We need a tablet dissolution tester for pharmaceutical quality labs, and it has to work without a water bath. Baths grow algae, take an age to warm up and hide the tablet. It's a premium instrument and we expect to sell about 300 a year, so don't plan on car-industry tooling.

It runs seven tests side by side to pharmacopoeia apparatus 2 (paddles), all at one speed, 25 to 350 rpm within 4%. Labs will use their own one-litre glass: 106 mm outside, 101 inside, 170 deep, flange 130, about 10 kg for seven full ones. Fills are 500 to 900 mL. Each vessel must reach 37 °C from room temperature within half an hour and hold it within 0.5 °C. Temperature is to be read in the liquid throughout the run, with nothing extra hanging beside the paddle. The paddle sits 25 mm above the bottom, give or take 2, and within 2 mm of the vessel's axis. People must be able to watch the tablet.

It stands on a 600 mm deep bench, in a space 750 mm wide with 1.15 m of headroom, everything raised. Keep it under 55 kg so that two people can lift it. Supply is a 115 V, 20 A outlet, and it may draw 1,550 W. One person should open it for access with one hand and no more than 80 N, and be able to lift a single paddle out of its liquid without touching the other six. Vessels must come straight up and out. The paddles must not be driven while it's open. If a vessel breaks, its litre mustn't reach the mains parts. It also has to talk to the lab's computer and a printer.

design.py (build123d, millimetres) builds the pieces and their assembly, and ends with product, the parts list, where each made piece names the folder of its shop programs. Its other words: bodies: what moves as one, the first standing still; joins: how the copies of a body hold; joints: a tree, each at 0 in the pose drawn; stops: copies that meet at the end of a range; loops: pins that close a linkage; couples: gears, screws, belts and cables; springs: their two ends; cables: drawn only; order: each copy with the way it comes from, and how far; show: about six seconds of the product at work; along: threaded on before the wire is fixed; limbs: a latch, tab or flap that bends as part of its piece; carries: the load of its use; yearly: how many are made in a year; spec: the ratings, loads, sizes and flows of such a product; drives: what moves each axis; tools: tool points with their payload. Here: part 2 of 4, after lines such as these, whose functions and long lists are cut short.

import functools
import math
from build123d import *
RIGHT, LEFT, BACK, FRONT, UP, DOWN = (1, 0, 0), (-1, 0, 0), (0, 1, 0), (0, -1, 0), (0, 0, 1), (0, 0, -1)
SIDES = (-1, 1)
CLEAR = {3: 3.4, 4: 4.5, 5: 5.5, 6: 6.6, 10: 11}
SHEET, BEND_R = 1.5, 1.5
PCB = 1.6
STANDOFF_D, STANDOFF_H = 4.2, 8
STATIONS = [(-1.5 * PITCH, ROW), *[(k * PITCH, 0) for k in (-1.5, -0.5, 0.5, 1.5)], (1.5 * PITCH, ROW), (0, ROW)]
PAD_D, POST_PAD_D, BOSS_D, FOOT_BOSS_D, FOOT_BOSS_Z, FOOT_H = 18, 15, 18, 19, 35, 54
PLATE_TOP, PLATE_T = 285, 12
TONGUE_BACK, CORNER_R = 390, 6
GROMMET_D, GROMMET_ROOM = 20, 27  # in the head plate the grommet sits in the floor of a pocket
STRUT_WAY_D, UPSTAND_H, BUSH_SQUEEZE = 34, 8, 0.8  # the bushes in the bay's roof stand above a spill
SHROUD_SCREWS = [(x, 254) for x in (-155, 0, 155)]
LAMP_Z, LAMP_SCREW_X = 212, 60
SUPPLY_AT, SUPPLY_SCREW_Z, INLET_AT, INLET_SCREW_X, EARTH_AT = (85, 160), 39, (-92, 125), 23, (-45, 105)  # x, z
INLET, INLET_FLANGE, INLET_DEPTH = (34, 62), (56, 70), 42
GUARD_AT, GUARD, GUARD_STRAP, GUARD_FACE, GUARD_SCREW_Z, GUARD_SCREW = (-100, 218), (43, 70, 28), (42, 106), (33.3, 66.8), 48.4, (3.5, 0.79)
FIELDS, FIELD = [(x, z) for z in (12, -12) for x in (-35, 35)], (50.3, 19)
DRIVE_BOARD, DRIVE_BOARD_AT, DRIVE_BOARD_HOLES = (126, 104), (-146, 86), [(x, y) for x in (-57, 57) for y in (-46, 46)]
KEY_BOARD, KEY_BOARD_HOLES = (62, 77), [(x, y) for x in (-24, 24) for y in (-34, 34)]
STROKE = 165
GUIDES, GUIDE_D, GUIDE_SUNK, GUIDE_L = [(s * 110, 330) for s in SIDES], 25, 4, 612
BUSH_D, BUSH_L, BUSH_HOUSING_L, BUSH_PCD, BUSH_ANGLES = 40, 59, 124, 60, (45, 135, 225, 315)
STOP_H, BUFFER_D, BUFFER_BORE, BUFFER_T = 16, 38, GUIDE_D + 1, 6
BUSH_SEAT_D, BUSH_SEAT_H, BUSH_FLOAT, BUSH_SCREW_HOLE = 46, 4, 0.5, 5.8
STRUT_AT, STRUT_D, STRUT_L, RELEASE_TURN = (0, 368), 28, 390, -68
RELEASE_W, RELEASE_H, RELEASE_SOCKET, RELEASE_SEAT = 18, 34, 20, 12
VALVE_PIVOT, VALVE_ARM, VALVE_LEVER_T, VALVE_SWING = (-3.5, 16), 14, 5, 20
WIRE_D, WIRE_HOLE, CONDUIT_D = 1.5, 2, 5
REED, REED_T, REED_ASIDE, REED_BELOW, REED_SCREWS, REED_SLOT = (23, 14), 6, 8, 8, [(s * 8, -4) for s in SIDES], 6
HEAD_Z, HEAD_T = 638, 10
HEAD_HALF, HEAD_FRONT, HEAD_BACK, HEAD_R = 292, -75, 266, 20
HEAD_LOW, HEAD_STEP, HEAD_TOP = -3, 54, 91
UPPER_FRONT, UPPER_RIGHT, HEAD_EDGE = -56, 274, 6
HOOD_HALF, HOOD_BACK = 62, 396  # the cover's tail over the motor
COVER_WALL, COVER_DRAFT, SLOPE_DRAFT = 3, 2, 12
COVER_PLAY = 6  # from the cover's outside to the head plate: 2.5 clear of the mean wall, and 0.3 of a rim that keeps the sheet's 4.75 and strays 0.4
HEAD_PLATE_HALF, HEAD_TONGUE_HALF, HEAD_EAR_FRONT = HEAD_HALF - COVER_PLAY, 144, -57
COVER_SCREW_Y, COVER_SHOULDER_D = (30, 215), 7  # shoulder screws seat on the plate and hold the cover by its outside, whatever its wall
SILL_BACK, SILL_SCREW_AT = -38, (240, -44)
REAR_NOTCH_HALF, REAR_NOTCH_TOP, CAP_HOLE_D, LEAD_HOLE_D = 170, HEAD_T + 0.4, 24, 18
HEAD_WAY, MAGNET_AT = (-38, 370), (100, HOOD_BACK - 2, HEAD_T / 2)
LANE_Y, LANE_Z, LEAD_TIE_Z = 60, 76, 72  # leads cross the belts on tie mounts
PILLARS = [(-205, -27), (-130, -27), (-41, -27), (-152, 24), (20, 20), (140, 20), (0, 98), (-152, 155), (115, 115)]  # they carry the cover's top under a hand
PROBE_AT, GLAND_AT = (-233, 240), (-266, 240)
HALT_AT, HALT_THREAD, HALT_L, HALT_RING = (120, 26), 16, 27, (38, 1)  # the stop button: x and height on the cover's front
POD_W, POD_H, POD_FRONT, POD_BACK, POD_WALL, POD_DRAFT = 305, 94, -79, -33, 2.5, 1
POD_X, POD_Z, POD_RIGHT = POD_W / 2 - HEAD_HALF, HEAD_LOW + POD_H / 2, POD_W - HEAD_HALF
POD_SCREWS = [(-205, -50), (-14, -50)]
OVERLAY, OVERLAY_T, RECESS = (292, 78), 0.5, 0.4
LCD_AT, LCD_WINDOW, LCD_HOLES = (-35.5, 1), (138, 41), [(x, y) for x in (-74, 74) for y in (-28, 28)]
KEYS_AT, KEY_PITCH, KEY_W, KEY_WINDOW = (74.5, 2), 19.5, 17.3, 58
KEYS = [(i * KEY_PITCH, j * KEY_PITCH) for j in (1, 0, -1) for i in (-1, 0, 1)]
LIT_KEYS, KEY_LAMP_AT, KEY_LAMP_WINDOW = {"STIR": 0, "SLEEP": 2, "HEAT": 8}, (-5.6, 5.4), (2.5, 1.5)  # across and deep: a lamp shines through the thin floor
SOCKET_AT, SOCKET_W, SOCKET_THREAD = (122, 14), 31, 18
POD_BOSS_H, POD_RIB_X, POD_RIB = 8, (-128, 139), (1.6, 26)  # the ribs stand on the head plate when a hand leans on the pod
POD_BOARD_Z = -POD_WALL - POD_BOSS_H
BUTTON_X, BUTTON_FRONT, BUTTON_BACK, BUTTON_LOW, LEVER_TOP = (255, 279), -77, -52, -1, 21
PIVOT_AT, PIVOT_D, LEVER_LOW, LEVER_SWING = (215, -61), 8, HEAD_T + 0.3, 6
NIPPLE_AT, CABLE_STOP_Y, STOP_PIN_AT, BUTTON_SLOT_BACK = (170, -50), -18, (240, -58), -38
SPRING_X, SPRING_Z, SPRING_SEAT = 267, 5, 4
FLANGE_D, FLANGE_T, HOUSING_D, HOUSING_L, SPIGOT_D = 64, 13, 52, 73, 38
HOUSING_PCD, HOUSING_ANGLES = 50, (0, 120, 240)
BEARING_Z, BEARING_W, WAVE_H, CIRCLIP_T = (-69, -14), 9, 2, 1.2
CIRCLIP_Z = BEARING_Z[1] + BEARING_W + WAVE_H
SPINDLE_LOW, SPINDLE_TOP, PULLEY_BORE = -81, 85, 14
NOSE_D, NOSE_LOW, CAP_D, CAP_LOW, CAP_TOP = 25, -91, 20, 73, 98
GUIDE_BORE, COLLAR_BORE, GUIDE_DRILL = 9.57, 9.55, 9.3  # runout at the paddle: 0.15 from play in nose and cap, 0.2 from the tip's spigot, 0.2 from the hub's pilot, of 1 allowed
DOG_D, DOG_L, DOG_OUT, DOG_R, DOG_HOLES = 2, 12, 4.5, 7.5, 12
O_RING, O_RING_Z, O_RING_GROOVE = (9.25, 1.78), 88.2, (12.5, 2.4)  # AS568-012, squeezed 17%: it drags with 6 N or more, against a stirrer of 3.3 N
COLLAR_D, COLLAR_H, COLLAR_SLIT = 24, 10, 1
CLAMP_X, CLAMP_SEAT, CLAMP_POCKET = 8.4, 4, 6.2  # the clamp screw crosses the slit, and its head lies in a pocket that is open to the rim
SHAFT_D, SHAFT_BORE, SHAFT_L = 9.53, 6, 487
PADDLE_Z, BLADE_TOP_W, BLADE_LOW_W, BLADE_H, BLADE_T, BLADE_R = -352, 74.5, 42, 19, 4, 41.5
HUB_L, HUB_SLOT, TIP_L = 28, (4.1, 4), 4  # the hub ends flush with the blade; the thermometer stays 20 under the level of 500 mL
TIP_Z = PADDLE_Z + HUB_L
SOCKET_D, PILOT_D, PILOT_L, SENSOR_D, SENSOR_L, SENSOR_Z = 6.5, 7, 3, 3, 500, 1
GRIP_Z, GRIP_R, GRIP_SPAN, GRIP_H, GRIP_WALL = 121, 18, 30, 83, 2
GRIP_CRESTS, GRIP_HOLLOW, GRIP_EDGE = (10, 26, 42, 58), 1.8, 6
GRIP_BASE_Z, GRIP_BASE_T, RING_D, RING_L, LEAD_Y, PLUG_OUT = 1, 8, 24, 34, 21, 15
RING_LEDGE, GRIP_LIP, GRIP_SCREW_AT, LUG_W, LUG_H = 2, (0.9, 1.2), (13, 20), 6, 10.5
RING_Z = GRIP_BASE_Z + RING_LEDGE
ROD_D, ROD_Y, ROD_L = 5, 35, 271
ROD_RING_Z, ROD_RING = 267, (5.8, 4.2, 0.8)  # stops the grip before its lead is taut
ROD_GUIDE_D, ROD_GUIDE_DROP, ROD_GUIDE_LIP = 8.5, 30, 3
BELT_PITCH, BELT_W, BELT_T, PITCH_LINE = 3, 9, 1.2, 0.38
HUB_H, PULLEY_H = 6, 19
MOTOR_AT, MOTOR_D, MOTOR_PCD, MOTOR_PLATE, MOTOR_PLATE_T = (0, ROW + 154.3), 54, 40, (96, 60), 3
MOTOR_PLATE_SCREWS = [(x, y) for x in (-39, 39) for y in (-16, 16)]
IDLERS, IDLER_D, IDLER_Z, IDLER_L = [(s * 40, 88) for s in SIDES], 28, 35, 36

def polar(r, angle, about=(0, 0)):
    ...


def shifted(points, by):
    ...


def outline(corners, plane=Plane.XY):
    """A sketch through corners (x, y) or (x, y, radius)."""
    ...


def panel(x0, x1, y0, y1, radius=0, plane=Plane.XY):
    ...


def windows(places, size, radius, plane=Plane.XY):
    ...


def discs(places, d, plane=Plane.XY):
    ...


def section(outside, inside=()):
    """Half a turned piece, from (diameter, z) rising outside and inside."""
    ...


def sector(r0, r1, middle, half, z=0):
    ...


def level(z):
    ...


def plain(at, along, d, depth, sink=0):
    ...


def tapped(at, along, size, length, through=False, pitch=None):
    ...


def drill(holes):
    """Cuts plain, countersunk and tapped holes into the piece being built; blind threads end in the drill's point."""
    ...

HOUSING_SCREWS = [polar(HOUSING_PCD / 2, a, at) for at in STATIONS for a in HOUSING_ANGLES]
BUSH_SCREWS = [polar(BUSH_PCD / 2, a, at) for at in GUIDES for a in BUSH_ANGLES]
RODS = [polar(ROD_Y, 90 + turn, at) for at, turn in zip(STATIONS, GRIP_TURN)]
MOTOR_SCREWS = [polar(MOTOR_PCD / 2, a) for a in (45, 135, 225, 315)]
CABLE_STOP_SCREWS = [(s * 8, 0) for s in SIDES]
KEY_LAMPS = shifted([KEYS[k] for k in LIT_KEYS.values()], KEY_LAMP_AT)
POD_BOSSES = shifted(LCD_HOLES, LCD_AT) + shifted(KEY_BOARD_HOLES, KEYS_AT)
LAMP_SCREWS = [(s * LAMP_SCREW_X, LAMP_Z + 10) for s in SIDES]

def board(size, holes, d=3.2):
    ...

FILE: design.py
def make_key_board():
    return board(KEY_BOARD, KEY_BOARD_HOLES)


# Head
def head_plate_outline():
    half, front, back, r = HEAD_PLATE_HALF, HEAD_FRONT + COVER_PLAY, HEAD_BACK - COVER_PLAY, HEAD_R - 3
    slot0, slot1, gap0, gap1 = BUTTON_X[0] - 3, BUTTON_X[1] + 3, POD_RIGHT - 9, POD_RIGHT + 3
    return outline([(-half, POD_BACK + 2, 2), (-half + 12, POD_BACK + 2, 5), (-half + 12, HEAD_EAR_FRONT, 4), (gap0, HEAD_EAR_FRONT, 4), (gap0, POD_BACK + 4, 5), (gap1, POD_BACK + 4, 5),
                    (gap1, front, 2), (slot0, front, 2), (slot0, BUTTON_SLOT_BACK, 5), (slot1, BUTTON_SLOT_BACK, 5), (slot1, -56, 1.5), (half, -56, 1.5), (half, back, r),
                    (HEAD_TONGUE_HALF, back, CORNER_R), (HEAD_TONGUE_HALF, HOOD_BACK - 2, CORNER_R), (-HEAD_TONGUE_HALF, HOOD_BACK - 2, CORNER_R), (-HEAD_TONGUE_HALF, back, CORNER_R), (-half, back, r)])


HEAD_OPENINGS = [(STATIONS, SPIGOT_D), (GUIDES, 32), ([MOTOR_AT], MOTOR_D + 8), ([HEAD_WAY], GROMMET_D)]
IDLER_SLOT = (16, 6.6)
HEAD_HOLES = [
    *[plain((*at, HEAD_T), DOWN, CLEAR[4], HEAD_T) for at in HOUSING_SCREWS + [PIVOT_AT]],
    *[plain((*at, HEAD_T), DOWN, BUSH_SCREW_HOLE, HEAD_T) for at in BUSH_SCREWS],
    *[tapped((*at, HEAD_T), DOWN, 3, 6.8) for at in PILLARS],
    plain((*STRUT_AT, HEAD_T), DOWN, 10.5, HEAD_T),
    plain((*STOP_PIN_AT, HEAD_T), DOWN, 4.1, HEAD_T),
    *[plain((*at, HEAD_T), DOWN, ROD_D, HEAD_T) | {"ream": True} for at in RODS],
    *[tapped((*at, HEAD_T), DOWN, 4, HEAD_T, through=True) for at in SHROUD_SCREWS + POD_SCREWS + [SILL_SCREW_AT] + shifted(MOTOR_PLATE_SCREWS, MOTOR_AT) + shifted(DRIVE_BOARD_HOLES, DRIVE_BOARD_AT)],
    *[tapped((*at, HEAD_T), DOWN, 3, HEAD_T, through=True) for at in shifted(CABLE_STOP_SCREWS, (NIPPLE_AT[0], CABLE_STOP_Y))],
    tapped((*PROBE_AT, HEAD_T), DOWN, 8, HEAD_T, through=True),
    tapped((*GLAND_AT, HEAD_T), DOWN, 12, HEAD_T, through=True, pitch=1.5),
]
HEAD_JIG_HOLES = [
    *[tapped((s * HEAD_PLATE_HALF, y, HEAD_T / 2), (-s, 0, 0), 5, 9) for s in SIDES for y in COVER_SCREW_Y],
    plain((SPRING_X, BUTTON_SLOT_BACK, SPRING_Z), BACK, 6.5, SPRING_SEAT),
    plain(MAGNET_AT, FRONT, 6.1, 3),
]


def bush_seats():
    with BuildSketch() as sketch:
        with Locations(GUIDES[0]):
            Circle(BUSH_SEAT_D / 2)
        with Locations(GUIDES[1]):
            SlotCenterToCenter(2 * BUSH_FLOAT, BUSH_SEAT_D)
    return sketch.sketch


def make_head_plate():
    with BuildPart() as plate:
        extrude(head_plate_outline(), HEAD_T)
        for places, d in HEAD_OPENINGS:
            extrude(discs(places, d), HEAD_T, mode=Mode.SUBTRACT)
        extrude(bush_seats(), BUSH_SEAT_H, mode=Mode.SUBTRACT)
        extrude(discs([HEAD_WAY], GROMMET_ROOM), HEAD_T - SHEET, mode=Mode.SUBTRACT)
        with BuildSketch():
            with Locations(*IDLERS):
                SlotOverall(*IDLER_SLOT)
        extrude(amount=HEAD_T, mode=Mode.SUBTRACT)
        drill(HEAD_HOLES + HEAD_JIG_HOLES)
    return plate.part


@functools.cache
def cover_body(wall=0, low=HEAD_LOW):
    """The two tiers of the head's cover, less a wall; it runs down to low."""
    lean = math.tan(math.radians(COVER_DRAFT))

    def tier(corners, top, slope=None):
        def at(z):
            inset = wall + (z - HEAD_LOW) * lean
            return outline([(x - sx * inset, y - sy * inset, r - inset if r > 0 else inset - r) for x, y, r, sx, sy in corners], level(z))

        with BuildPart() as part:
            extrude(at(low), top - wall - low, dir=UP, taper=COVER_DRAFT)
            if slope:
                split(bisect_by=slope, keep=Keep.BOTTOM)
                fillet(part.faces().filter_by(slope)[0].edges().sort_by(Axis.Z)[1:3], HEAD_R - 4 - wall)
            fillet(part.edges().group_by(Axis.Z)[-1], HEAD_EDGE - wall)
        return part.part

    (nx, nz), past = polar(1, SLOPE_DRAFT), HEAD_HALF + 2 * HEAD_R
    right_end = Plane((UPPER_RIGHT, 0, HEAD_STEP), z_dir=(nx, 0, nz)).offset(-wall)
    with BuildPart() as body:
        add(tier([(-HEAD_HALF, UPPER_FRONT, HEAD_R, -1, -1), (past, UPPER_FRONT, HEAD_R, 1, -1), (past, HEAD_BACK, HEAD_R, 1, 1), (HOOD_HALF, HEAD_BACK, -10, 1, 1),
                  (HOOD_HALF, HOOD_BACK, 16, 1, 1), (-HOOD_HALF, HOOD_BACK, 16, -1, 1), (-HOOD_HALF, HEAD_BACK, -10, -1, 1), (-HEAD_HALF, HEAD_BACK, HEAD_R, -1, 1)], HEAD_TOP, right_end))
        add(tier([(-40, HEAD_FRONT, HEAD_R, -1, -1), (HEAD_HALF, HEAD_FRONT, HEAD_R, 1, -1), (HEAD_HALF, HEAD_BACK, HEAD_R, 1, 1), (180, HEAD_BACK, HEAD_R, -1, 1), (180, 60, -20, -1, 1), (-40, 60, HEAD_R, -1, 1)], HEAD_STEP))
        step = min(body.faces().filter_by(Plane.XY), key=lambda face: abs(face.center().Z - HEAD_STEP + wall))
        fillet([e for e in step.edges() if (e @ 0.5).X < UPPER_RIGHT + 1 and UPPER_FRONT < (e @ 0.5).Y < HEAD_BACK - 8], 3.5 if wall else 1.5)
    return body.part


POD_CUT, POD_CUT_R = (POD_RIGHT + 0.8, POD_BACK + 1.2), 4
BUTTON_NOTCH = (BUTTON_X[0] - 1, BUTTON_X[1] + 2.5, LEVER_TOP + 1)
COVER_JIG_HOLES = [plain((s * (HEAD_HALF + 1), y, HEAD_T / 2), (-s, 0, 0), COVER_SHOULDER_D + 1, 7) for s in SIDES for y in COVER_SCREW_Y]
HALT_OUT = (0, -math.cos(math.radians(COVER_DRAFT)), math.sin(math.radians(COVER_DRAFT)))  # the cover's front leans by its draft
HALT_SEAT = (HALT_AT[0], HEAD_FRONT + (HALT_AT[1] - HEAD_LOW) * math.tan(math.radians(COVER_DRAFT)), HALT_AT[1])
HALT_HOLE = plain(tuple(a + b for a, b in zip(HALT_SEAT, HALT_OUT)), tuple(-v for v in HALT_OUT), HALT_THREAD + 0.4, COVER_WALL + 2)


def make_head_cover():
    with BuildPart() as cover:
        add(cover_body())
        add(cover_body(COVER_WALL, HEAD_LOW - 1), mode=Mode.SUBTRACT)
        extrude(outline([(-HEAD_HALF - 9, HEAD_FRONT - 9), (POD_CUT[0], HEAD_FRONT - 9), (*POD_CUT, POD_CUT_R), (-HEAD_HALF - 9, POD_CUT[1])], level(HEAD_LOW)), HEAD_TOP - HEAD_LOW, mode=Mode.SUBTRACT)
        extrude(panel(-REAR_NOTCH_HALF, REAR_NOTCH_HALF, HEAD_BACK - 20, HOOD_BACK + 9, plane=level(HEAD_LOW)), REAR_NOTCH_TOP - HEAD_LOW, mode=Mode.SUBTRACT)
        extrude(panel(*BUTTON_NOTCH[:2], HEAD_FRONT - 9, HEAD_FRONT + 14, plane=level(HEAD_LOW)), BUTTON_NOTCH[2] - HEAD_LOW, mode=Mode.SUBTRACT)
        for places, d in ((STATIONS, CAP_HOLE_D), (RODS, LEAD_HOLE_D)):
            extrude(discs(places, d, level(HEAD_TOP)), -2 * COVER_WALL, mode=Mode.SUBTRACT)
        drill([*COVER_JIG_HOLES, HALT_HOLE])
    return cover.part


def make_head_sill():
    """Lies under the head plate beside the pod. It is pushed up to the cover's rim before it is stuck and screwed down, which closes the slit there."""
    with BuildPart() as sill:
        extrude(panel(POD_RIGHT + 1.5, BUTTON_X[0] - 3, HEAD_FRONT + COVER_WALL + 0.3, SILL_BACK, 1), -HEAD_LOW)
        extrude(discs([PIVOT_AT], 11), -HEAD_LOW, mode=Mode.SUBTRACT)
        with BuildSketch():
            with Locations(shifted([SILL_SCREW_AT], (0, -1))[0]):
                SlotCenterToCenter(2, CLEAR[4], rotation=90)
        extrude(amount=-HEAD_LOW, mode=Mode.SUBTRACT)
    return sill.part


POD_DEPTH = POD_BACK - POD_FRONT
POD_JIG_HOLES = [plain((x - POD_X, -POD_H / 2 - 1, POD_FRONT - y), BACK, CLEAR[4], 6) for x, y in POD_SCREWS]


def pod_body(wall=0):
    with BuildPart() as body:
        extrude(windows([(0, 0)], (POD_W - 2 * wall, POD_H - 2 * wall), 5.5 - wall, level(-POD_DEPTH)), POD_DEPTH - wall, taper=POD_DRAFT)
        fillet(body.edges().group_by(Axis.Z)[-1], 1 if wall else 3)
    return body.part


def pod_openings():
    """The overlay's recess and the windows in the pod's face."""
    with BuildPart() as openings:
        extrude(windows([(0, 0)], (OVERLAY[0] + 0.6, OVERLAY[1] + 0.6), 1), -RECESS)
        extrude(windows([LCD_AT], (LCD_WINDOW[0] + 2, LCD_WINDOW[1] + 2), 2), -POD_WALL)
        extrude(windows([KEYS_AT], (KEY_WINDOW, KEY_WINDOW), 2), -POD_WALL)
        extrude(discs([SOCKET_AT], SOCKET_THREAD + 0.4), -POD_WALL)
    return openings.part


def pod_moulding():
    with BuildPart() as pod:
        add(pod_body())
        add(pod_body(POD_WALL), mode=Mode.SUBTRACT)
        extrude(discs(POD_BOSSES, 6, level(-POD_WALL)), POD_BOSS_H, dir=DOWN, taper=1)
        fillet([e for e in pod.edges().filter_by(GeomType.CIRCLE) if e.is_closed and abs(e.arc_center.Z + POD_WALL) < 0.01], 0.6)
        extrude(discs(POD_BOSSES, 2.3, level(POD_BOARD_Z)), POD_BOSS_H + 0.6, taper=0.6, mode=Mode.SUBTRACT)
        for x in POD_RIB_X:
            extrude(panel(x - POD_RIB[0] / 2, x + POD_RIB[0] / 2, HEAD_T - POD_Z + 0.1, POD_H / 2 - 2, plane=level(-POD_WALL)), POD_RIB[1], dir=DOWN, taper=0.5)
        add(pod_openings(), mode=Mode.SUBTRACT)
    return pod.part


def make_pod():
    with BuildPart() as pod:
        add(pod_moulding())
        drill(POD_JIG_HOLES)
    return pod.part


def make_fascia_overlay():
    with BuildPart() as overlay:
        extrude(windows([(0, 0)], OVERLAY, 1), OVERLAY_T)
        extrude(windows([LCD_AT], LCD_WINDOW, 3), OVERLAY_T, mode=Mode.SUBTRACT)
        extrude(windows(shifted(KEYS, KEYS_AT), (KEY_W + 0.5, KEY_W + 0.5), 2), OVERLAY_T, mode=Mode.SUBTRACT)
        extrude(discs([SOCKET_AT], SOCKET_THREAD + 0.4), OVERLAY_T, mode=Mode.SUBTRACT)
    return overlay.part


KEYPAD_FLANGE, KEY_PROUD, KEY_SWITCH_H, KEY_GAP = 61, 1, 5, 0.25
KEYPAD_T = POD_BOSS_H + POD_WALL - RECESS - 0.1
KEY_HOLLOW, KEY_HOLLOW_H = 15.5, KEYPAD_T - 0.8


def make_keypad():
    """Nine keys on one mat; a pip in each key's hollow presses its switch."""
    with BuildPart() as pad:
        extrude(windows([(0, 0)], (KEYPAD_FLANGE, KEYPAD_FLANGE), 2), POD_BOSS_H)
        extrude(windows([(0, 0)], (KEY_WINDOW - 0.4, KEY_WINDOW - 0.4), 2), KEYPAD_T)
        extrude(windows(KEYS, (KEY_W, KEY_W), 2), KEY_PROUD - POD_BOARD_Z)
        extrude(windows(KEYS, (KEY_HOLLOW, KEY_HOLLOW), 2), KEY_HOLLOW_H, mode=Mode.SUBTRACT)
        extrude(discs(KEYS, 5, level(KEY_SWITCH_H + KEY_GAP)), KEYPAD_T - KEY_SWITCH_H)
        extrude(discs(KEY_LAMPS, KEY_LAMP_WINDOW[0], level(KEY_PROUD - POD_BOARD_Z)), -KEY_LAMP_WINDOW[1], mode=Mode.SUBTRACT)
    return pad.part


LEVER_GAP = 2 * math.dist(PIVOT_AT, STOP_PIN_AT) * math.sin(math.radians(LEVER_SWING / 2))
LEVER_STOP_D = round(4 + LEVER_GAP, 1)
LEVER_STOP_AT = polar(LEVER_GAP / 2, math.degrees(math.atan2(STOP_PIN_AT[1] - PIVOT_AT[1], STOP_PIN_AT[0] - PIVOT_AT[0])) - 90 - LEVER_SWING / 2, STOP_PIN_AT)
LEVER_OUTLINE = [(NIPPLE_AT[0] - 7, NIPPLE_AT[1] - 6, 4), (PIVOT_AT[0] - 12, -68, 8), (BUTTON_X[0], -68, 3.5), (BUTTON_X[0], BUTTON_FRONT, 2), (BUTTON_X[1], BUTTON_FRONT, 2),
                 (BUTTON_X[1], BUTTON_BACK, 3), (PIVOT_AT[0] - 8, BUTTON_BACK, 8), (NIPPLE_AT[0] - 7, NIPPLE_AT[1] + 8, 4)]
CABLE_Z = HEAD_T + 5
LEVER_HOLES = [{**plain((*PIVOT_AT, LEVER_LOW), UP, PIVOT_D + 0.1, LEVER_TOP - LEVER_LOW), "ream": True}, plain((*LEVER_STOP_AT, LEVER_LOW), UP, LEVER_STOP_D, LEVER_TOP - LEVER_LOW), plain((*NIPPLE_AT, LEVER_LOW), UP, 5.1, LEVER_TOP - LEVER_LOW)]
LEVER_JIG_HOLES = [plain((SPRING_X, BUTTON_BACK, SPRING_Z), FRONT, 6.5, SPRING_SEAT), plain((NIPPLE_AT[0], NIPPLE_AT[1] + 8, CABLE_Z), FRONT, 2, 8)]


def make_release_lever():
    """Pushing the button swings the far arm forward, which pulls the gas spring's release cable."""
    with BuildPart() as lever:
        extrude(outline(LEVER_OUTLINE, level(LEVER_LOW)), LEVER_TOP - LEVER_LOW)
        extrude(outline([(BUTTON_X[0], BUTTON_FRONT, 2), *LEVER_OUTLINE[4:6], (BUTTON_X[0], BUTTON_BACK)], level(BUTTON_LOW)), LEVER_LOW - BUTTON_LOW)
        drill(LEVER_HOLES + LEVER_JIG_HOLES)
    return lever.part


PIVOT_L = LEVER_TOP - HEAD_T + 0.2
PIVOT_OUTSIDE = [(PIVOT_D - 0.8, 0), (PIVOT_D, 0.4), (PIVOT_D, PIVOT_L), (12, PIVOT_L), (12, PIVOT_L + 2)]
PIVOT_HOLES = [tapped((0, 0, 0), UP, 4, PIVOT_L + 2, through=True)]


def make_lever_pivot():
    with BuildPart() as pivot:
        revolve(section(PIVOT_OUTSIDE))
        drill(PIVOT_HOLES)
    return pivot.part


CABLE_STOP = (26, 10)
CABLE_STOP_HOLES = [*[plain((*at, CABLE_STOP[1]), DOWN, CLEAR[3], CABLE_STOP[1]) for at in CABLE_STOP_SCREWS], tapped((0, CABLE_STOP[1] / 2, CABLE_Z - HEAD_T), FRONT, 5, CABLE_STOP[1], through=True)]


def make_cable_stop():
    with BuildPart() as stop:
        extrude(windows([(0, 0)], CABLE_STOP, 0), CABLE_STOP[1])
        drill(CABLE_STOP_HOLES)
    return stop.part


SPRING_D, SPRING_WIRE, SPRING_L, SPRING_FREE = 6, 0.6, BUTTON_SLOT_BACK - BUTTON_BACK + 2 * SPRING_SEAT, 27


def ring(d, bore, height):
    with BuildPart() as part:
        revolve(section([(d, 0), (d, height)], [(bore, 0), (bore, height)]))
    return part.part


def make_button_spring():
    return ring(SPRING_D, SPRING_D - 2 * SPRING_WIRE, SPRING_L)


STOP_TUBE = (40, GUIDE_D + 1, HEAD_Z - BUSH_HOUSING_L - STROKE - PLATE_TOP)


def make_stop_tube():
    """Stands on the vessel plate round a guide rod: the head's lower stop, which can't slip, so that the paddles' depth repeats."""
    return ring(*STOP_TUBE)


def make_buffer():
    return ring(BUFFER_D, BUFFER_BORE, BUFFER_T)


BUSH_LIP = BUSH_HOUSING_L + BUSH_SEAT_H - 2 * BUSH_L - 0.3  # the seat's floor keeps the two bushings in
BUSH_SPIGOT_D, BUSH_TOP = BUSH_SEAT_D - 0.05, BUSH_SEAT_H - 0.5
BUSH_OUTSIDE = [(48, -BUSH_HOUSING_L), (50, 1 - BUSH_HOUSING_L), (50, -14), (69, -14), (70, -13.5), (70, -0.5), (69, 0), (BUSH_SPIGOT_D, 0), (BUSH_SPIGOT_D, BUSH_TOP - 0.5), (BUSH_SPIGOT_D - 1, BUSH_TOP)]
BUSH_INSIDE = [(32, -BUSH_HOUSING_L), (32, BUSH_LIP - BUSH_HOUSING_L), (BUSH_D, BUSH_LIP - BUSH_HOUSING_L), (BUSH_D, BUSH_TOP - 0.8), (BUSH_D + 1.6, BUSH_TOP)]
BUSH_HOLES = [tapped((*polar(BUSH_PCD / 2, a), 0), DOWN, 5, 14, through=True) for a in BUSH_ANGLES]


def make_bush_housing():
    with BuildPart() as housing:
        revolve(section(BUSH_OUTSIDE, BUSH_INSIDE))
        drill(BUSH_HOLES)
    return housing.part


def make_motor_plate():
    with BuildPart() as plate:
        extrude(windows([(0, 0)], MOTOR_PLATE, 5), MOTOR_PLATE_T)
        extrude(discs([(0, 0)], 25.3), MOTOR_PLATE_T, mode=Mode.SUBTRACT)
        extrude(discs(MOTOR_SCREWS, CLEAR[4]), MOTOR_PLATE_T, mode=Mode.SUBTRACT)
        with BuildSketch():
            with Locations(*MOTOR_PLATE_SCREWS):
                SlotCenterToCenter(6, CLEAR[4], rotation=90)
        extrude(amount=MOTOR_PLATE_T, mode=Mode.SUBTRACT)
    return plate.part


IDLER_POST_L = IDLER_Z - HEAD_T + IDLER_L + 0.2
IDLER_POST_OUTSIDE = [(15, 0), (16, 0.5), (16, 20), (12, 22), (12, IDLER_Z - HEAD_T), (7.99, IDLER_Z - HEAD_T), (7.99, IDLER_POST_L - 0.4), (7.2, IDLER_POST_L)]
IDLER_POST_HOLES = [tapped((0, 0, 0), UP, 6, 11), tapped((0, 0, IDLER_POST_L), DOWN, 4, 9)]
IDLER_OUTSIDE = [(IDLER_D - 1, 0), (IDLER_D, 0.5), (IDLER_D, IDLER_L - 0.5), (IDLER_D - 1, IDLER_L)]
IDLER_SEAT = 22.03  # a 608 bearing's outer ring, with room for retaining compound
IDLER_INSIDE = [(22.8, 0), (IDLER_SEAT, 0.4), (IDLER_SEAT, 7), (19, 7), (19, IDLER_L - 7), (IDLER_SEAT, IDLER_L - 7), (IDLER_SEAT, IDLER_L - 0.4), (22.8, IDLER_L)]


def make_idler_post():
    with BuildPart() as post:
        revolve(section(IDLER_POST_OUTSIDE))
        drill(IDLER_POST_HOLES)
    return post.part


def make_idler_roller():
    with BuildPart() as roller:
        revolve(section(IDLER_OUTSIDE, IDLER_INSIDE))
    return roller.part


HOLDER_L, HOLDER_SCREW_Z, PROBE_D = 32, -20, 3.2
HOLDER_OUTSIDE = [(15, -HOLDER_L), (16, 0.5 - HOLDER_L), (16, 0), (6.2, 0), (6.2, 2.5), (8, 2.5), (8, 8.2), (6.4, 9)]
HOLDER_INSIDE = [(PROBE_D + 0.2, -HOLDER_L), (PROBE_D + 0.2, 9)]
HOLDER_HOLES = [tapped((8, 0, HOLDER_SCREW_Z), LEFT, 3, 7.1, through=True)]


def make_probe_holder():
    with BuildPart() as holder:
        revolve(section(HOLDER_OUTSIDE, HOLDER_INSIDE))
        drill(HOLDER_HOLES)
    return holder.part


# Spindles
SPIGOT_H, CIRCLIP_GROOVE = 5, (33.7, 1.3)
HOUSING_OUTSIDE = [(HOUSING_D - 2, -HOUSING_L), (HOUSING_D, 1 - HOUSING_L), (HOUSING_D, -FLANGE_T), (FLANGE_D - 1, -FLANGE_T), (FLANGE_D, 0.5 - FLANGE_T), (FLANGE_D, 0),
                   (SPIGOT_D - 0.05, 0), (SPIGOT_D - 0.05, SPIGOT_H - 0.6), (SPIGOT_D - 1.2, SPIGOT_H)]
HOUSING_INSIDE = [(NOSE_D + 1, -HOUSING_L), (NOSE_D + 1, BEARING_Z[0]), (32, BEARING_Z[0]), (32, SPIGOT_H - 0.6), (33.2, SPIGOT_H)]
HOUSING_HOLES = [tapped((*polar(HOUSING_PCD / 2, a), 0), DOWN, 4, 7.5) for a in HOUSING_ANGLES]


def make_spindle_housing():
    with BuildPart() as housing:
        revolve(section(HOUSING_OUTSIDE, HOUSING_INSIDE))
        extrude(discs([(0, 0)], CIRCLIP_GROOVE[0], level(CIRCLIP_Z + CIRCLIP_T)), -CIRCLIP_GROOVE[1], mode=Mode.SUBTRACT)
        drill(HOUSING_HOLES)
    return housing.part


JOURNAL_D, SEAT_D, SPINDLE_D, SPINDLE_BORE = 15.01, PULLEY_BORE - 0.02, 18, 10
SHOULDER_Z, JOURNAL_TOP = (BEARING_Z[0] + BEARING_W, BEARING_Z[1]), -2
NOSE_SEAT_D, CAP_SEAT_D = 14.6, 13.6  # both knurled, and small enough for bearings and pulleys to pass


def spindle_outside(stock=0):
    j, s = JOURNAL_D + stock, SEAT_D + stock
    return [(NOSE_SEAT_D - 1, SPINDLE_LOW), (NOSE_SEAT_D, SPINDLE_LOW + 0.5), (NOSE_SEAT_D, BEARING_Z[0] - 0.2), (j, BEARING_Z[0] + 0.2 + stock), (j, SHOULDER_Z[0]), (SPINDLE_D, SHOULDER_Z[0]),
            (SPINDLE_D, SHOULDER_Z[1]), (j, SHOULDER_Z[1]), (j, JOURNAL_TOP), (s, JOURNAL_TOP + 1), (s, CAP_LOW - 2 - stock), (CAP_SEAT_D, CAP_LOW - 1.6), (CAP_SEAT_D, SPINDLE_TOP - 0.5), (CAP_SEAT_D - 1, SPINDLE_TOP)]


SPINDLE_INSIDE = [(SPINDLE_BORE + 1, SPINDLE_LOW), (SPINDLE_BORE, SPINDLE_LOW + 0.5), (SPINDLE_BORE, SPINDLE_TOP - 0.5), (SPINDLE_BORE + 1, SPINDLE_TOP)]


def make_spindle():
    with BuildPart() as spindle:
        revolve(section(spindle_outside(), SPINDLE_INSIDE))
    return spindle.part


PRESS = 0.08
NOSE_OUTSIDE = [(NOSE_D - 1.6, NOSE_LOW), (NOSE_D, NOSE_LOW + 0.8), (NOSE_D, BEARING_Z[0] - 1), (19, BEARING_Z[0] - 1), (19, BEARING_Z[0])]
NOSE_INSIDE = [(GUIDE_BORE, NOSE_LOW), (GUIDE_BORE, SPINDLE_LOW - 1.9), (GUIDE_BORE + 1, SPINDLE_LOW - 0.5), (NOSE_SEAT_D - PRESS, SPINDLE_LOW - 0.5), (NOSE_SEAT_D - PRESS, BEARING_Z[0] - 0.6), (NOSE_SEAT_D + 1, BEARING_Z[0])]
CAP_OUTSIDE = [(CAP_D - 1, CAP_LOW), (CAP_D, CAP_LOW + 0.5), (CAP_D, CAP_TOP)]
CAP_INSIDE = [(CAP_SEAT_D + 0.7, CAP_LOW), (CAP_SEAT_D - PRESS, CAP_LOW + 0.4), (CAP_SEAT_D - PRESS, SPINDLE_TOP), (GUIDE_BORE, SPINDLE_TOP), (GUIDE_BORE, CAP_TOP - 0.5), (GUIDE_BORE + 1, CAP_TOP)]
CAP_HOLES = [plain((*polar(DOG_R, 360 * k / DOG_HOLES), CAP_TOP), DOWN, DOG_D + 0.4, DOG_OUT + 1, sink=4) for k in range(DOG_HOLES)]


SPACER_D, SPACER_BORE = 31.8, 28
SPACER_L = SHOULDER_Z[1] - SHOULDER_Z[0] - 0.5  # clear of the upper outer ring, so that the wave spring's preload passes through the balls


def make_bearing_spacer():
    return ring(SPACER_D, SPACER_BORE, SPACER_L)


def make_nose():
    with BuildPart() as nose:
        revolve(section(NOSE_OUTSIDE, NOSE_INSIDE))
    return nose.part


def make_drive_cap():
    """The countersinks run into each other, so the collar's pointed pin finds a hole at any angle. An O-ring in the bore holds a lifted shaft where it is left."""
    with BuildPart() as cap:
        revolve(section(CAP_OUTSIDE, CAP_INSIDE))
        extrude(discs([(0, 0)], O_RING_GROOVE[0], level(O_RING_Z)), O_RING_GROOVE[1] / 2, both=True, mode=Mode.SUBTRACT)
        drill(CAP_HOLES)
    return cap.part


COLLAR_OUTSIDE = [(COLLAR_D - 1, 0), (COLLAR_D, 0.5), (COLLAR_D, COLLAR_H - 0.5), (COLLAR_D - 1, COLLAR_H)]
COLLAR_INSIDE = [(COLLAR_BORE + 0.8, 0), (COLLAR_BORE, 0.4), (COLLAR_BORE, COLLAR_H - 0.4), (COLLAR_BORE + 0.8, COLLAR_H)]
CLAMP_HOLES = [plain((CLAMP_X, CLAMP_SEAT, COLLAR_H / 2), FRONT, CLEAR[3], CLAMP_SEAT), tapped((CLAMP_X, 0, COLLAR_H / 2), FRONT, 3, 10, through=True)]
DOG_HOLE = plain((-DOG_R, 0, 0), UP, DOG_D + 0.1, DOG_L - DOG_OUT)


def make_collar():
    """Slit, and drawn shut all round the shaft, which it leaves unmarked. At 1 N m the screw gives 1650 N, half of it closes the bore's play, and the rest holds 500 N and 2.4 N m."""
    with BuildPart() as collar:
        revolve(section(COLLAR_OUTSIDE, COLLAR_INSIDE))
        with BuildSketch(Plane.XZ.offset(-CLAMP_SEAT)):
            with Locations((CLAMP_X + COLLAR_D / 4, COLLAR_H / 2)):
                SlotCenterToCenter(COLLAR_D / 2, CLAMP_POCKET)
        extrude(amount=COLLAR_D / 2, dir=BACK, mode=Mode.SUBTRACT)
        drill([*CLAMP_HOLES, DOG_HOLE])
        extrude(panel(0, COLLAR_D, -COLLAR_SLIT / 2, COLLAR_SLIT / 2), COLLAR_H, dir=UP, mode=Mode.SUBTRACT)
    return collar.part


# Stirrers
TIP_STUB, TIP_SPIGOT, TIP_RELIEF, FUNNEL_D = 13, 10, 2, 5.7

SHAFT_OUTSIDE = [(SHAFT_D, 0), (SHAFT_D, SHAFT_L - 0.5), (SHAFT_D - 1, SHAFT_L)]
SHAFT_INSIDE = [(SOCKET_D + 0.6, 0), (SOCKET_D, 0.3), (SOCKET_D, TIP_SPIGOT + 0.5), (SHAFT_BORE, TIP_SPIGOT + 0.5), (SHAFT_BORE, SHAFT_L)]
RING_HUB = (20, 8)
RING_SCREW_Z = RING_L + 0.5 + RING_HUB[1] / 2
SHAFT_HOLES = [plain((SHAFT_D / 2, 0, GRIP_Z + RING_Z + RING_SCREW_Z - TIP_Z - TIP_L), LEFT, 2.1, 2.5)]


def make_shaft():
    """Faced and bored true to its ground outside, for the tip; the slip ring's dog-point screw enters the cross hole."""
    with BuildPart() as shaft:
        revolve(section(SHAFT_OUTSIDE, SHAFT_INSIDE))
        drill(SHAFT_HOLES)
    return shaft.part


TIP_OUTSIDE = [(4.6, -TIP_STUB), (6, 0.7 - TIP_STUB), (6, -PILOT_L - TIP_RELIEF), (4.6, -PILOT_L - TIP_RELIEF), (4.6, -PILOT_L), (PILOT_D - 0.6, -PILOT_L), (PILOT_D - 0.02, 0.3 - PILOT_L), (PILOT_D - 0.02, 0),
               (8.7, 0), (SHAFT_D, 1.2), (SHAFT_D, TIP_L), (SOCKET_D - 0.02, TIP_L), (SOCKET_D - 0.02, TIP_L + TIP_SPIGOT)]
TIP_HOLES = [plain((0, 0, TIP_L + TIP_SPIGOT), DOWN, SENSOR_D + 0.1, TIP_L + TIP_SPIGOT - SENSOR_Z, sink=FUNNEL_D)]


def make_shaft_tip():
    with BuildPart() as tip:
        revolve(section(TIP_OUTSIDE))
        drill(TIP_HOLES)
    return tip.part


HUB_OUTSIDE = [(SHAFT_D, 0), (SHAFT_D, HUB_L)]
HUB_INSIDE = [(0, 0), (0, HUB_L - PILOT_L - 0.5), (PILOT_D, HUB_L - PILOT_L - 0.5), (PILOT_D, HUB_L - 0.3), (PILOT_D + 0.6, HUB_L)]
HUB_HOLES = [tapped((0, 0, HUB_INSIDE[1][1]), DOWN, 6, 12)]


def make_paddle_hub():
    """The blade passes through its slot, and the tip's pilot centres it."""
    with BuildPart() as hub:
        revolve(section(HUB_OUTSIDE, HUB_INSIDE))
        extrude(windows([(0, 0)], (SHAFT_D + 2, HUB_SLOT[0]), 0), HUB_SLOT[1], mode=Mode.SUBTRACT)
        drill(HUB_HOLES)
    return hub.part


def make_paddle_blade():
    notch = SHAFT_D / 2 + 0.04
    with BuildPart() as blade:
        with BuildSketch():
            with BuildLine():
                Polyline((-BLADE_TOP_W / 2, BLADE_H), (-notch, BLADE_H), (-notch, HUB_SLOT[1]), (notch, HUB_SLOT[1]), (notch, BLADE_H), (BLADE_TOP_W / 2, BLADE_H))
                RadiusArc((BLADE_TOP_W / 2, BLADE_H), (BLADE_LOW_W / 2, 0), BLADE_R)
                Line((BLADE_LOW_W / 2, 0), (-BLADE_LOW_W / 2, 0))
                RadiusArc((-BLADE_LOW_W / 2, 0), (-BLADE_TOP_W / 2, BLADE_H), BLADE_R)
            make_face()
        extrude(amount=BLADE_T, dir=UP)
    return blade.part


ROD_GROUND_D, ROD_CHAMFER, ROD_GROOVE_W = ROD_D - 0.03, 0.6, 0.9
ROD_OUTSIDE = [(ROD_GROUND_D - 2 * ROD_CHAMFER, -HEAD_T), (ROD_GROUND_D, ROD_CHAMFER - HEAD_T), (ROD_GROUND_D, ROD_L - ROD_CHAMFER), (ROD_GROUND_D - 2 * ROD_CHAMFER, ROD_L)]


def make_grip_rod():
    """Hardened, and set in the head plate at its full section, so that it springs back from a knock."""
    with BuildPart() as rod:
        revolve(section(ROD_OUTSIDE))
        with Locations((0, 0, ROD_RING_Z)):
            add(ring(*ROD_RING[:2], ROD_GROOVE_W), mode=Mode.SUBTRACT)
    return rod.part


def grip_profile(wall):
    r, top, crown = GRIP_R - wall, GRIP_H - wall, 0.8
    with BuildSketch(Plane.XZ) as sketch:
        with BuildLine():
            Polyline((r, GRIP_CRESTS[0]), (r, 0), (0, 0), (0, top), (r, top - crown), (r, GRIP_CRESTS[-1]))
            for low, high in zip(GRIP_CRESTS, GRIP_CRESTS[1:]):
                ThreePointArc((r, low), (r - GRIP_HOLLOW, (low + high) / 2), (r, high))
        make_face()
        fillet(sketch.vertices().sort_by_distance((r, top, 0))[0], GRIP_EDGE - wall)
        fillet([v for v in sketch.vertices() if min(abs(v.Y - z) for z in GRIP_CRESTS) < 0.01], 6 - wall)
    return sketch.sketch


def grip_body(wall=0):
    """The grip's right half, solid, less a wall."""
    with BuildPart() as body:
        extrude(grip_profile(wall), GRIP_SPAN, dir=BACK)
        revolve(grip_profile(wall).rotate(Axis.Z, -90), revolution_arc=90)
        revolve(Pos(0, GRIP_SPAN) * grip_profile(wall), Axis((0, GRIP_SPAN, 0), UP), revolution_arc=90)
    return body.part


GRIP_ROD_HOLE = plain((0, ROD_Y, GRIP_H), DOWN, ROD_D + 1.6, 4)
LUG_Z = GRIP_BASE_Z + GRIP_BASE_T
LUG_HOLE = plain((*GRIP_SCREW_AT, LUG_Z), UP, 2.3, LUG_H - 1.5)
GRIP_SCREWS = [(s * GRIP_SCREW_AT[0], GRIP_SCREW_AT[1]) for s in SIDES]


def grip_seam(wall):
    """The grip's section on its parting plane, less a wall."""
    return grip_body(wall).faces().sort_by(Axis.X)[0]


def grip_shell():
    """A right half, with the lug that stands on the base and takes its screw."""
    x, y = GRIP_SCREW_AT
    with BuildPart() as lug:
        loft([panel(y - LUG_W / 2 - draft, y + LUG_W / 2 + draft, LUG_Z, LUG_Z + LUG_H + draft, 0.8, Plane.YZ.offset(at)) for at, draft in ((x - LUG_W / 2, 0), (GRIP_R, 0.2))])
        add(grip_body(GRIP_WALL / 2), mode=Mode.INTERSECT)
    with BuildPart() as half:
        add(grip_body())
        add(grip_body(GRIP_WALL), mode=Mode.SUBTRACT)
        add(lug.part)
        drill([LUG_HOLE])
    return half.part


def make_grip_right():
    """Its lip is cemented in the left half's rebate; the two make a cup that comes off its base by two screws."""
    with BuildPart() as half:
        add(grip_shell())
        extrude(grip_seam(GRIP_WALL - GRIP_LIP[0]) - grip_seam(GRIP_WALL), GRIP_LIP[1], dir=LEFT)
        drill([GRIP_ROD_HOLE])
    return half.part


def make_grip_left():
    with BuildPart() as half:
        add(grip_shell())
        mirror(about=Plane.YZ, mode=Mode.REPLACE)
        extrude(grip_seam(GRIP_WALL - GRIP_LIP[0] - 0.1), GRIP_LIP[1] + 0.1, dir=LEFT, mode=Mode.SUBTRACT)
        drill([GRIP_ROD_HOLE])
    return half.part


RING_SEAT_D, RING_LEDGE_D = RING_D + 0.06, RING_D - 4
GRIP_BASE_HOLES = [plain((0, ROD_Y, GRIP_BASE_T), DOWN, ROD_GUIDE_D, GRIP_BASE_T) | {"ream": True}, plain((0, LEAD_Y, GRIP_BASE_T), DOWN, 5.1, GRIP_BASE_T),
                   *[plain((*at, GRIP_BASE_T), DOWN, 3.2, GRIP_BASE_T) for at in GRIP_SCREWS]]


def make_grip_base():
    with BuildPart() as base:
        with BuildSketch():
            with Locations((0, GRIP_SPAN / 2)):
                SlotCenterToCenter(GRIP_SPAN, 2 * (GRIP_R - GRIP_WALL) - 0.1, rotation=90)
            Circle(RING_LEDGE_D / 2, mode=Mode.SUBTRACT)
        extrude(amount=GRIP_BASE_T)
        extrude(discs([(0, 0)], RING_SEAT_D, level(RING_LEDGE)), GRIP_BASE_T, mode=Mode.SUBTRACT)
        drill(GRIP_BASE_HOLES)
    return base.part


ROD_GUIDE_TOP, ROD_STOP_Z = GRIP_BASE_T + 2, ROD_GUIDE_LIP - ROD_GUIDE_DROP
ROD_GUIDE_OUTSIDE = [(ROD_GUIDE_D - 1, -ROD_GUIDE_DROP), (ROD_GUIDE_D - 0.2, 0.4 - ROD_GUIDE_DROP), (ROD_GUIDE_D - 0.2, 0), (ROD_GUIDE_D + PRESS, 1), (ROD_GUIDE_D + PRESS, GRIP_BASE_T), (12, GRIP_BASE_T), (12, ROD_GUIDE_TOP)]
ROD_GUIDE_INSIDE = [(ROD_D + 1.2, -ROD_GUIDE_DROP), (ROD_D + 0.2, 0.5 - ROD_GUIDE_DROP), (ROD_D + 0.2, ROD_STOP_Z), (ROD_RING[0] + 0.6, ROD_STOP_Z), (ROD_RING[0] + 0.6, ROD_GUIDE_TOP - 0.6), (ROD_RING[0] + 1.8, ROD_GUIDE_TOP)]


def make_rod_guide():
    """Hangs under the grip, inside the coiled lead. Its lip meets the rod's ring when the paddle has risen over the rim of a vessel that is lifted out."""
    with BuildPart() as guide:
        revolve(section(ROD_GUIDE_OUTSIDE, ROD_GUIDE_INSIDE))
    return guide.part


# Bought pieces
def hexagon(across, z):
    with BuildSketch(level(z)) as sketch:
        RegularPolygon(across / 2, 6, major_radius=False)
    return sketch.sketch


KEY_SIZE = {3: 2.5, 4: 3, 5: 4, 6: 5, 10: 8}


def shank(d, length):
    lead = min(0.12 * d, 0.6)
    return [(d - 2 * lead, -length), (d, lead - length)]


def cap_screw(d, length):
    head = {3: 5.5, 4: 7, 5: 8.5, 6: 10, 10: 16}[d]
    with BuildPart() as screw:
        revolve(section([*shank(d, length), (d, 0), (head, 0), (head, 0.9 * d), (head - 0.17 * d, d)]))
        extrude(hexagon(KEY_SIZE[d], d), -0.55 * d, mode=Mode.SUBTRACT)
    return screw.part


def button_screw(d, length):
    head, high = 1.9 * d, 0.55 * d
    with BuildPart() as screw:
        revolve(section([*shank(d, length), (d, 0), (head, 0), (head, 0.15 * high), (0.9 * head, 0.4 * high), (0.7 * head, 0.75 * high), (0.45 * head, high)]))
        extrude(hexagon({3: 2, 4: 2.5, 5: 3}[d], high), -0.6 * high, mode=Mode.SUBTRACT)
    return screw.part


def sunk_screw(d, length, head=None):
    head = head or 2.24 * d
    with BuildPart() as screw:
        revolve(section([*shank(d, length), (d, (d - head) / 2), (head, 0)]))
        extrude(hexagon({3: 2, 5: 3}[d], 0), -0.44 * d, mode=Mode.SUBTRACT)
    return screw.part


def make_shoulder_screw():
    with BuildPart() as screw:
        revolve(section([*shank(5, 7), (5, 0), (COVER_SHOULDER_D, 0), (COVER_SHOULDER_D, COVER_PLAY), (11, COVER_PLAY), (11, COVER_PLAY + 2.1), (9.8, COVER_PLAY + 2.7)]))
        extrude(windows([(0, 0)], (12, 1.2), 0, level(COVER_PLAY + 2.7)), -1.3, mode=Mode.SUBTRACT)
    return screw.part


def set_screw(d, length):
    with BuildPart() as screw:
        revolve(section([*shank(d, length), (d, 0)]))
        extrude(hexagon(d / 2, 0), -0.39 * length, mode=Mode.SUBTRACT)
    return screw.part


def make_dog_screw():
    with BuildPart() as screw:
        revolve(section([(2, -6), (2, -4.5), (2.4, -4.5), (3, -4.2), (3, 0)]))
        extrude(hexagon(1.5, 0), -2, mode=Mode.SUBTRACT)
    return screw.part


def tapping_screw(d, length):
    with BuildPart() as screw:
        revolve(section([(0.6, -length), (d, 0.8 * d - length), (d, 0), (5.5, 0), (5.5, 1.4), (3.6, 2.4)]))
        for size in ((3, 0.7), (0.7, 3)):
            extrude(windows([(0, 0)], size, 0, level(2.4)), -1.3, mode=Mode.SUBTRACT)
    return screw.part


def nut(d, across, height):
    with BuildPart() as part:
        extrude(hexagon(across, 0), height)
        extrude(discs([(0, 0)], d), height, mode=Mode.SUBTRACT)
    return part.part


def turned(outside, inside=()):
    with BuildPart() as part:
        revolve(section(outside, inside))
    return part.part


def pin(d, length):
    return turned([(d - 0.6, 0), (d, 0.3), (d, length - 0.3), (d - 0.6, length)])


def block(size, height, radius=0, holes=()):
    with BuildPart() as part:
        extrude(windows([(0, 0)], size, radius), height)
        if holes:
            drill(holes)
    return part.part


def make_foot():
    with BuildPart() as foot:
        revolve(section([(39, 0), (41, 1), (41, 4), (34, 7), (16, 10), (10, 10), (10, FOOT_H - 1), (8.8, FOOT_H)]))
        extrude(hexagon(14, 9), 7)
    return foot.part


def o_ring(bore, cord):
    with BuildPart() as part:
        revolve(discs([((bore + cord) / 2, 0)], cord, Plane.XZ))
    return part.part


def upstand_bush(hole, bore):
    return turned([(hole - 1, -PLATE_T), (hole + BUSH_SQUEEZE, 1 - PLATE_T), (hole + BUSH_SQUEEZE, 0), (hole + 6, 0), (hole + 2, UPSTAND_H)], [(bore, -PLATE_T), (bore, UPSTAND_H)])


def make_pillar():
    high = HEAD_TOP - COVER_WALL - HEAD_T
    with BuildPart() as pillar:
        revolve(section([*shank(3, 6), (3, high - 8), (8, high - 8), (8, high)]))
        extrude(hexagon(5.5, 0), high - 8)
    return pillar.part


def snap_ring(d, bore, height):
    with BuildPart() as clip:
        extrude(sector(bore / 2, d / 2, 90, 165), height, dir=UP)
    return clip.part


def make_wave_spring():
    strip = 0.4
    wave = [(s * x, z) for s in SIDES for x, z in ((2, 0), (6, WAVE_H - strip), (9, WAVE_H - strip), (13, 0), (17, 0))[::s]]
    with BuildPart() as spring:
        extrude(outline(wave + shifted(wave[::-1], (0, strip)), Plane.XZ), 17, both=True)
        add(ring(31.6, 26.5, WAVE_H), mode=Mode.INTERSECT)
    return spring.part


def tip_radius(teeth):
    return teeth * BELT_PITCH / (2 * math.pi) - PITCH_LINE


def pulley_thread(bore, hub, size):
    return tapped((0, -hub / 2, HUB_H / 2), BACK, size, (hub - bore) / 2 + 1, through=True)


def pulley(teeth, bore, hub, size):
    r = tip_radius(teeth)
    with BuildPart() as wheel:
        with BuildSketch(level(HUB_H + 1)):
            Circle(r)
            with PolarLocations(r - 0.3, teeth):
                Circle(0.9, mode=Mode.SUBTRACT)
        extrude(amount=PULLEY_H - HUB_H - 2)
        for z in (HUB_H, PULLEY_H - 1):
            extrude(discs([(0, 0)], 2 * r + 4.5, level(z)), 1)
        extrude(discs([(0, 0)], hub), HUB_H)
        extrude(discs([(0, 0)], bore), PULLEY_H, mode=Mode.SUBTRACT)
        drill([pulley_thread(bore, hub, size)])
    return wheel.part


def belt(wheels):
    """A belt's back round (centre, radius) counter-clockwise; an idler outside it has a negative radius. Its teeth aren't drawn"""
    def loop(out):
        circles = [(c, (r if r > 0 else r - BELT_T) + out) for c, r in wheels]
        normals = [math.degrees(math.atan2(b[1] - a[1], b[0] - a[0]) - math.acos((ra - rb) / math.dist(a, b))) for (a, ra), (b, rb) in zip(circles, circles[1:] + circles[:1])]
        with BuildSketch() as sketch:
            with BuildLine():
                for k, (c, r) in enumerate(circles):
                    start, end, (c2, r2) = normals[k - 1], normals[k], circles[(k + 1) % len(circles)]
                    wrap = (end - start) % 360 - (360 if r < 0 else 0)
                    ThreePointArc(*[polar(r, start + wrap * t, c) for t in (0, 0.5, 1)])
                    Line(polar(r, end, c), polar(r2, end, c2))
            make_face()
        return sketch.sketch

    with BuildPart() as band:
        extrude(loop(BELT_T), BELT_W, dir=UP)
        extrude(loop(0), BELT_W, dir=UP, mode=Mode.SUBTRACT)
    return band.part


MOTOR_THREADS = [tapped((*at, 0), DOWN, 4, 8) for at in MOTOR_SCREWS]
MOTOR_L = 112


def armature(gap=0, play=0):
    """The motor's shaft and its wound core, with room round them."""
    shaft, core, low, top = 5 + play, 28 + 2 * gap, -70 - gap, -20 + gap
    return turned([(shaft, -90 - gap), (shaft, low), (core, low), (core, top), (shaft, top), (shaft, 20.7), (shaft - 0.6, 21)])


def make_motor():
    with BuildPart() as motor:
        revolve(section([(40, -MOTOR_L), (42, 1 - MOTOR_L), (42, -94), (MOTOR_D - 2, -94), (MOTOR_D, -93), (MOTOR_D, 0), (25, 0), (25, 2)]))
        add(armature(0.5, 0.05), mode=Mode.SUBTRACT)
        drill(MOTOR_THREADS)
    return motor.part


RING_THREAD = tapped((RING_HUB[0] / 2, 0, RING_SCREW_Z), LEFT, 3, 6.5, through=True)


def make_ring_rotor():
    top = RING_L + 0.5 + RING_HUB[1]
    with BuildPart() as rotor:
        revolve(section([(15, -1.5), (15, -0.1), (13, -0.1), (13, RING_L + 0.1), (RING_HUB[0], RING_L + 0.1), (RING_HUB[0], top)], [(9.56, -1.5), (9.56, top)]))
        drill([RING_THREAD])
    return rotor.part


STOP_THREAD = tapped((0, -20, STOP_H / 2), BACK, 8, 9.5, through=True)


def make_stop_collar():
    with BuildPart() as collar:
        revolve(section([(40, 0), (40, STOP_H)], [(GUIDE_D + 0.03, 0), (GUIDE_D + 0.03, STOP_H)]))
        drill([STOP_THREAD])
    return collar.part


GUIDE_THREAD = tapped((0, 0, 0), UP, 10, 22)


def make_guide_rod():
    with BuildPart() as rod:
        revolve(section([(GUIDE_D - 1.6, 0), (GUIDE_D, 0.8), (GUIDE_D, GUIDE_L - 1.5), (GUIDE_D - 3, GUIDE_L)]))
        drill([GUIDE_THREAD])
    return rod.part


RELEASE_THREAD = tapped((0, 0, 0), UP, 10, 12, through=True, pitch=1)


VALVE_EYE = polar(VALVE_ARM, 90 + VALVE_SWING / 2, VALVE_PIVOT)
WIRE_Z = VALVE_PIVOT[1] + VALVE_ARM


def make_release_head():
    """Screwed on the gas spring's rod; the conduit seats in its socket, and the wire runs on to the lever in its slot."""
    with BuildPart() as head:
        extrude(windows([(0, 0)], (RELEASE_W, RELEASE_W), 3), RELEASE_H)
        extrude(discs([(0, WIRE_Z)], 7.5, Plane.YZ), RELEASE_SOCKET)
        extrude(panel(-RELEASE_W / 2, 5, RELEASE_THREAD["length"], RELEASE_H, plane=Plane.XZ), VALVE_LEVER_T / 2 + 0.1, both=True, mode=Mode.SUBTRACT)
        extrude(discs([VALVE_PIVOT], 3.05, Plane.XZ), RELEASE_W / 2, both=True, mode=Mode.SUBTRACT)
        drill([RELEASE_THREAD, *[plain((RELEASE_SOCKET, 0, WIRE_Z), LEFT, d, depth) for d, depth in ((CONDUIT_D + 0.2, RELEASE_SOCKET - RELEASE_SEAT), (WIRE_HOLE, RELEASE_SOCKET))]])
    return head.part


def make_valve_lever():
    """The release head's moving part; its toe presses the valve's pin, whose spring returns it. The pin isn't drawn"""
    with BuildPart() as lever:
        with BuildSketch(Plane.XZ):
            for tip, width in ((VALVE_EYE, 5), (polar(-VALVE_PIVOT[0], VALVE_SWING / 2, VALVE_PIVOT), 4.8)):
                with BuildLine() as arm:
                    Line(VALVE_PIVOT, tip)
                SlotArc(arm.line.edge(), width)
        extrude(amount=VALVE_LEVER_T / 2, both=True)
        extrude(discs([VALVE_PIVOT], 3, Plane.XZ), RELEASE_W / 2, both=True)
    return lever.part


def make_lcd():
    with BuildPart() as lcd:
        extrude(windows([(0, 0)], (156, 63), 1), -PCB)
        extrude(windows([(0, 0)], (143, 47), 1), POD_BOSS_H - 0.1)
        extrude(windows([(0, 0)], LCD_WINDOW, 3), POD_BOSS_H + 2)
        extrude(windows([(0, 20)], (26, 6), 0, level(-PCB)), -8)
        extrude(discs(LCD_HOLES, 3.2), -PCB, mode=Mode.SUBTRACT)
    return lcd.part


def make_key_socket():
    with BuildPart() as socket:
        extrude(windows([(0, 0)], (SOCKET_W, SOCKET_W), 4), 4)
        fillet(socket.edges().group_by(Axis.Z)[-1], 1.5)
        extrude(discs([(0, 0)], SOCKET_THREAD), -24)
        extrude(discs([(0, 0)], 9, level(4)), -18, mode=Mode.SUBTRACT)
        extrude(windows([(0, 0)], (4, 14), 1, level(4)), -18, mode=Mode.SUBTRACT)
    return socket.part


LED_H = STANDOFF_H


def make_led_field():
    with BuildPart() as field:
        extrude(windows([(0, 0)], FIELD, 0), LED_H)
        digits = [((k - 1.5) * 12.7, 0) for k in range(4)]
        extrude(windows([(x, z) for x, _ in digits for z in (-6.5, 0, 6.5)], (5, 1.3), 0, level(LED_H)), -0.4, mode=Mode.SUBTRACT)
        extrude(windows([(x + s * 3.4, z) for x, _ in digits for s in SIDES for z in (-3.2, 3.2)], (1.3, 5), 0, level(LED_H)), -0.4, mode=Mode.SUBTRACT)
    return field.part


LAMP_THREADS = [tapped((x, z - LAMP_Z, 0), UP, 3, 6) for x, z in LAMP_SCREWS]
SUPPLY_THREADS = [tapped((0, s * SUPPLY_SCREW_Z, 0), UP, 3, 6) for s in SIDES]
REED_THREADS = [tapped((*at, 0), UP, 3, REED_T, through=True) for at in REED_SCREWS]


def make_lamp():
    """A light bar, potted under its half-round diffuser."""
    with BuildPart() as lamp:
        extrude(windows([(0, 3)], (250, 28), 2), 11)
        extrude(discs([(0, 11)], 18, Plane.YZ), 118, both=True)
        drill(LAMP_THREADS)
    return lamp.part


def make_cable_clip():
    with BuildPart() as clip:
        extrude(outline([(-14, 0), (14, 0), (14, 0.8), (-13, 0.8, 1), (-13, 6.1, 1), (13, 6.1), (13, 7), (-14, 7, 2)], Plane.XZ), 8, both=True)
    return clip.part


def make_tie_mount():
    high = LANE_Z - HEAD_T
    with BuildPart() as mount:
        extrude(windows([(0, 0)], (19, 19), 2), 2)
        extrude(discs([(0, 0)], 6), high)
        extrude(windows([(0, 0)], (20, 8), 1, level(high)), -3)
    return mount.part


def make_inlet():
    """An IEC 60320 C20 inlet under the rocker of its circuit breaker."""
    with BuildPart() as inlet:
        extrude(windows([(0, 0)], INLET_FLANGE, 6), -3)
        extrude(windows([(0, 0)], INLET, 2), INLET_DEPTH)
        extrude(windows([(0, 16)], (28, 20), 1, level(-3)), -4)
        extrude(windows([(0, -16)], (29, 21), 3.5, level(-3)), 20, mode=Mode.SUBTRACT)
        extrude(windows([(-6.5, -20), (6.5, -20), (0, -12)], (5, 2), 0, level(17)), -16)
        extrude(discs([(s * INLET_SCREW_X, 0) for s in SIDES], CLEAR[3]), -3, mode=Mode.SUBTRACT)
    return inlet.part


GUARD_THREADS = [tapped((0, s * GUARD_SCREW_Z, 0), UP, GUARD_SCREW[0], 3, through=True, pitch=GUARD_SCREW[1]) for s in SIDES]


def make_interrupter():
    """A wall device without outlets; the bay door takes the place of its cover plate."""
    with BuildPart() as guard:
        extrude(windows([(0, 0)], GUARD_STRAP, 2), 3)
        extrude(windows([(0, 0)], GUARD[:2], 2), GUARD[2])
        extrude(windows([(0, 0)], GUARD_FACE, 2), -6)
        extrude(windows([(0, s * 6) for s in SIDES], (14, 7), 1, level(-6)), -1)
        drill(GUARD_THREADS)
    return guard.part


def make_guard_screw():
    with BuildPart() as screw:
        revolve(section([*shank(GUARD_SCREW[0], 6), (GUARD_SCREW[0], 0), (7, 0), (5.6, 1.8)]))
        extrude(windows([(0, 0)], (8, 1), 0, level(1.8)), -1, mode=Mode.SUBTRACT)
    return screw.part
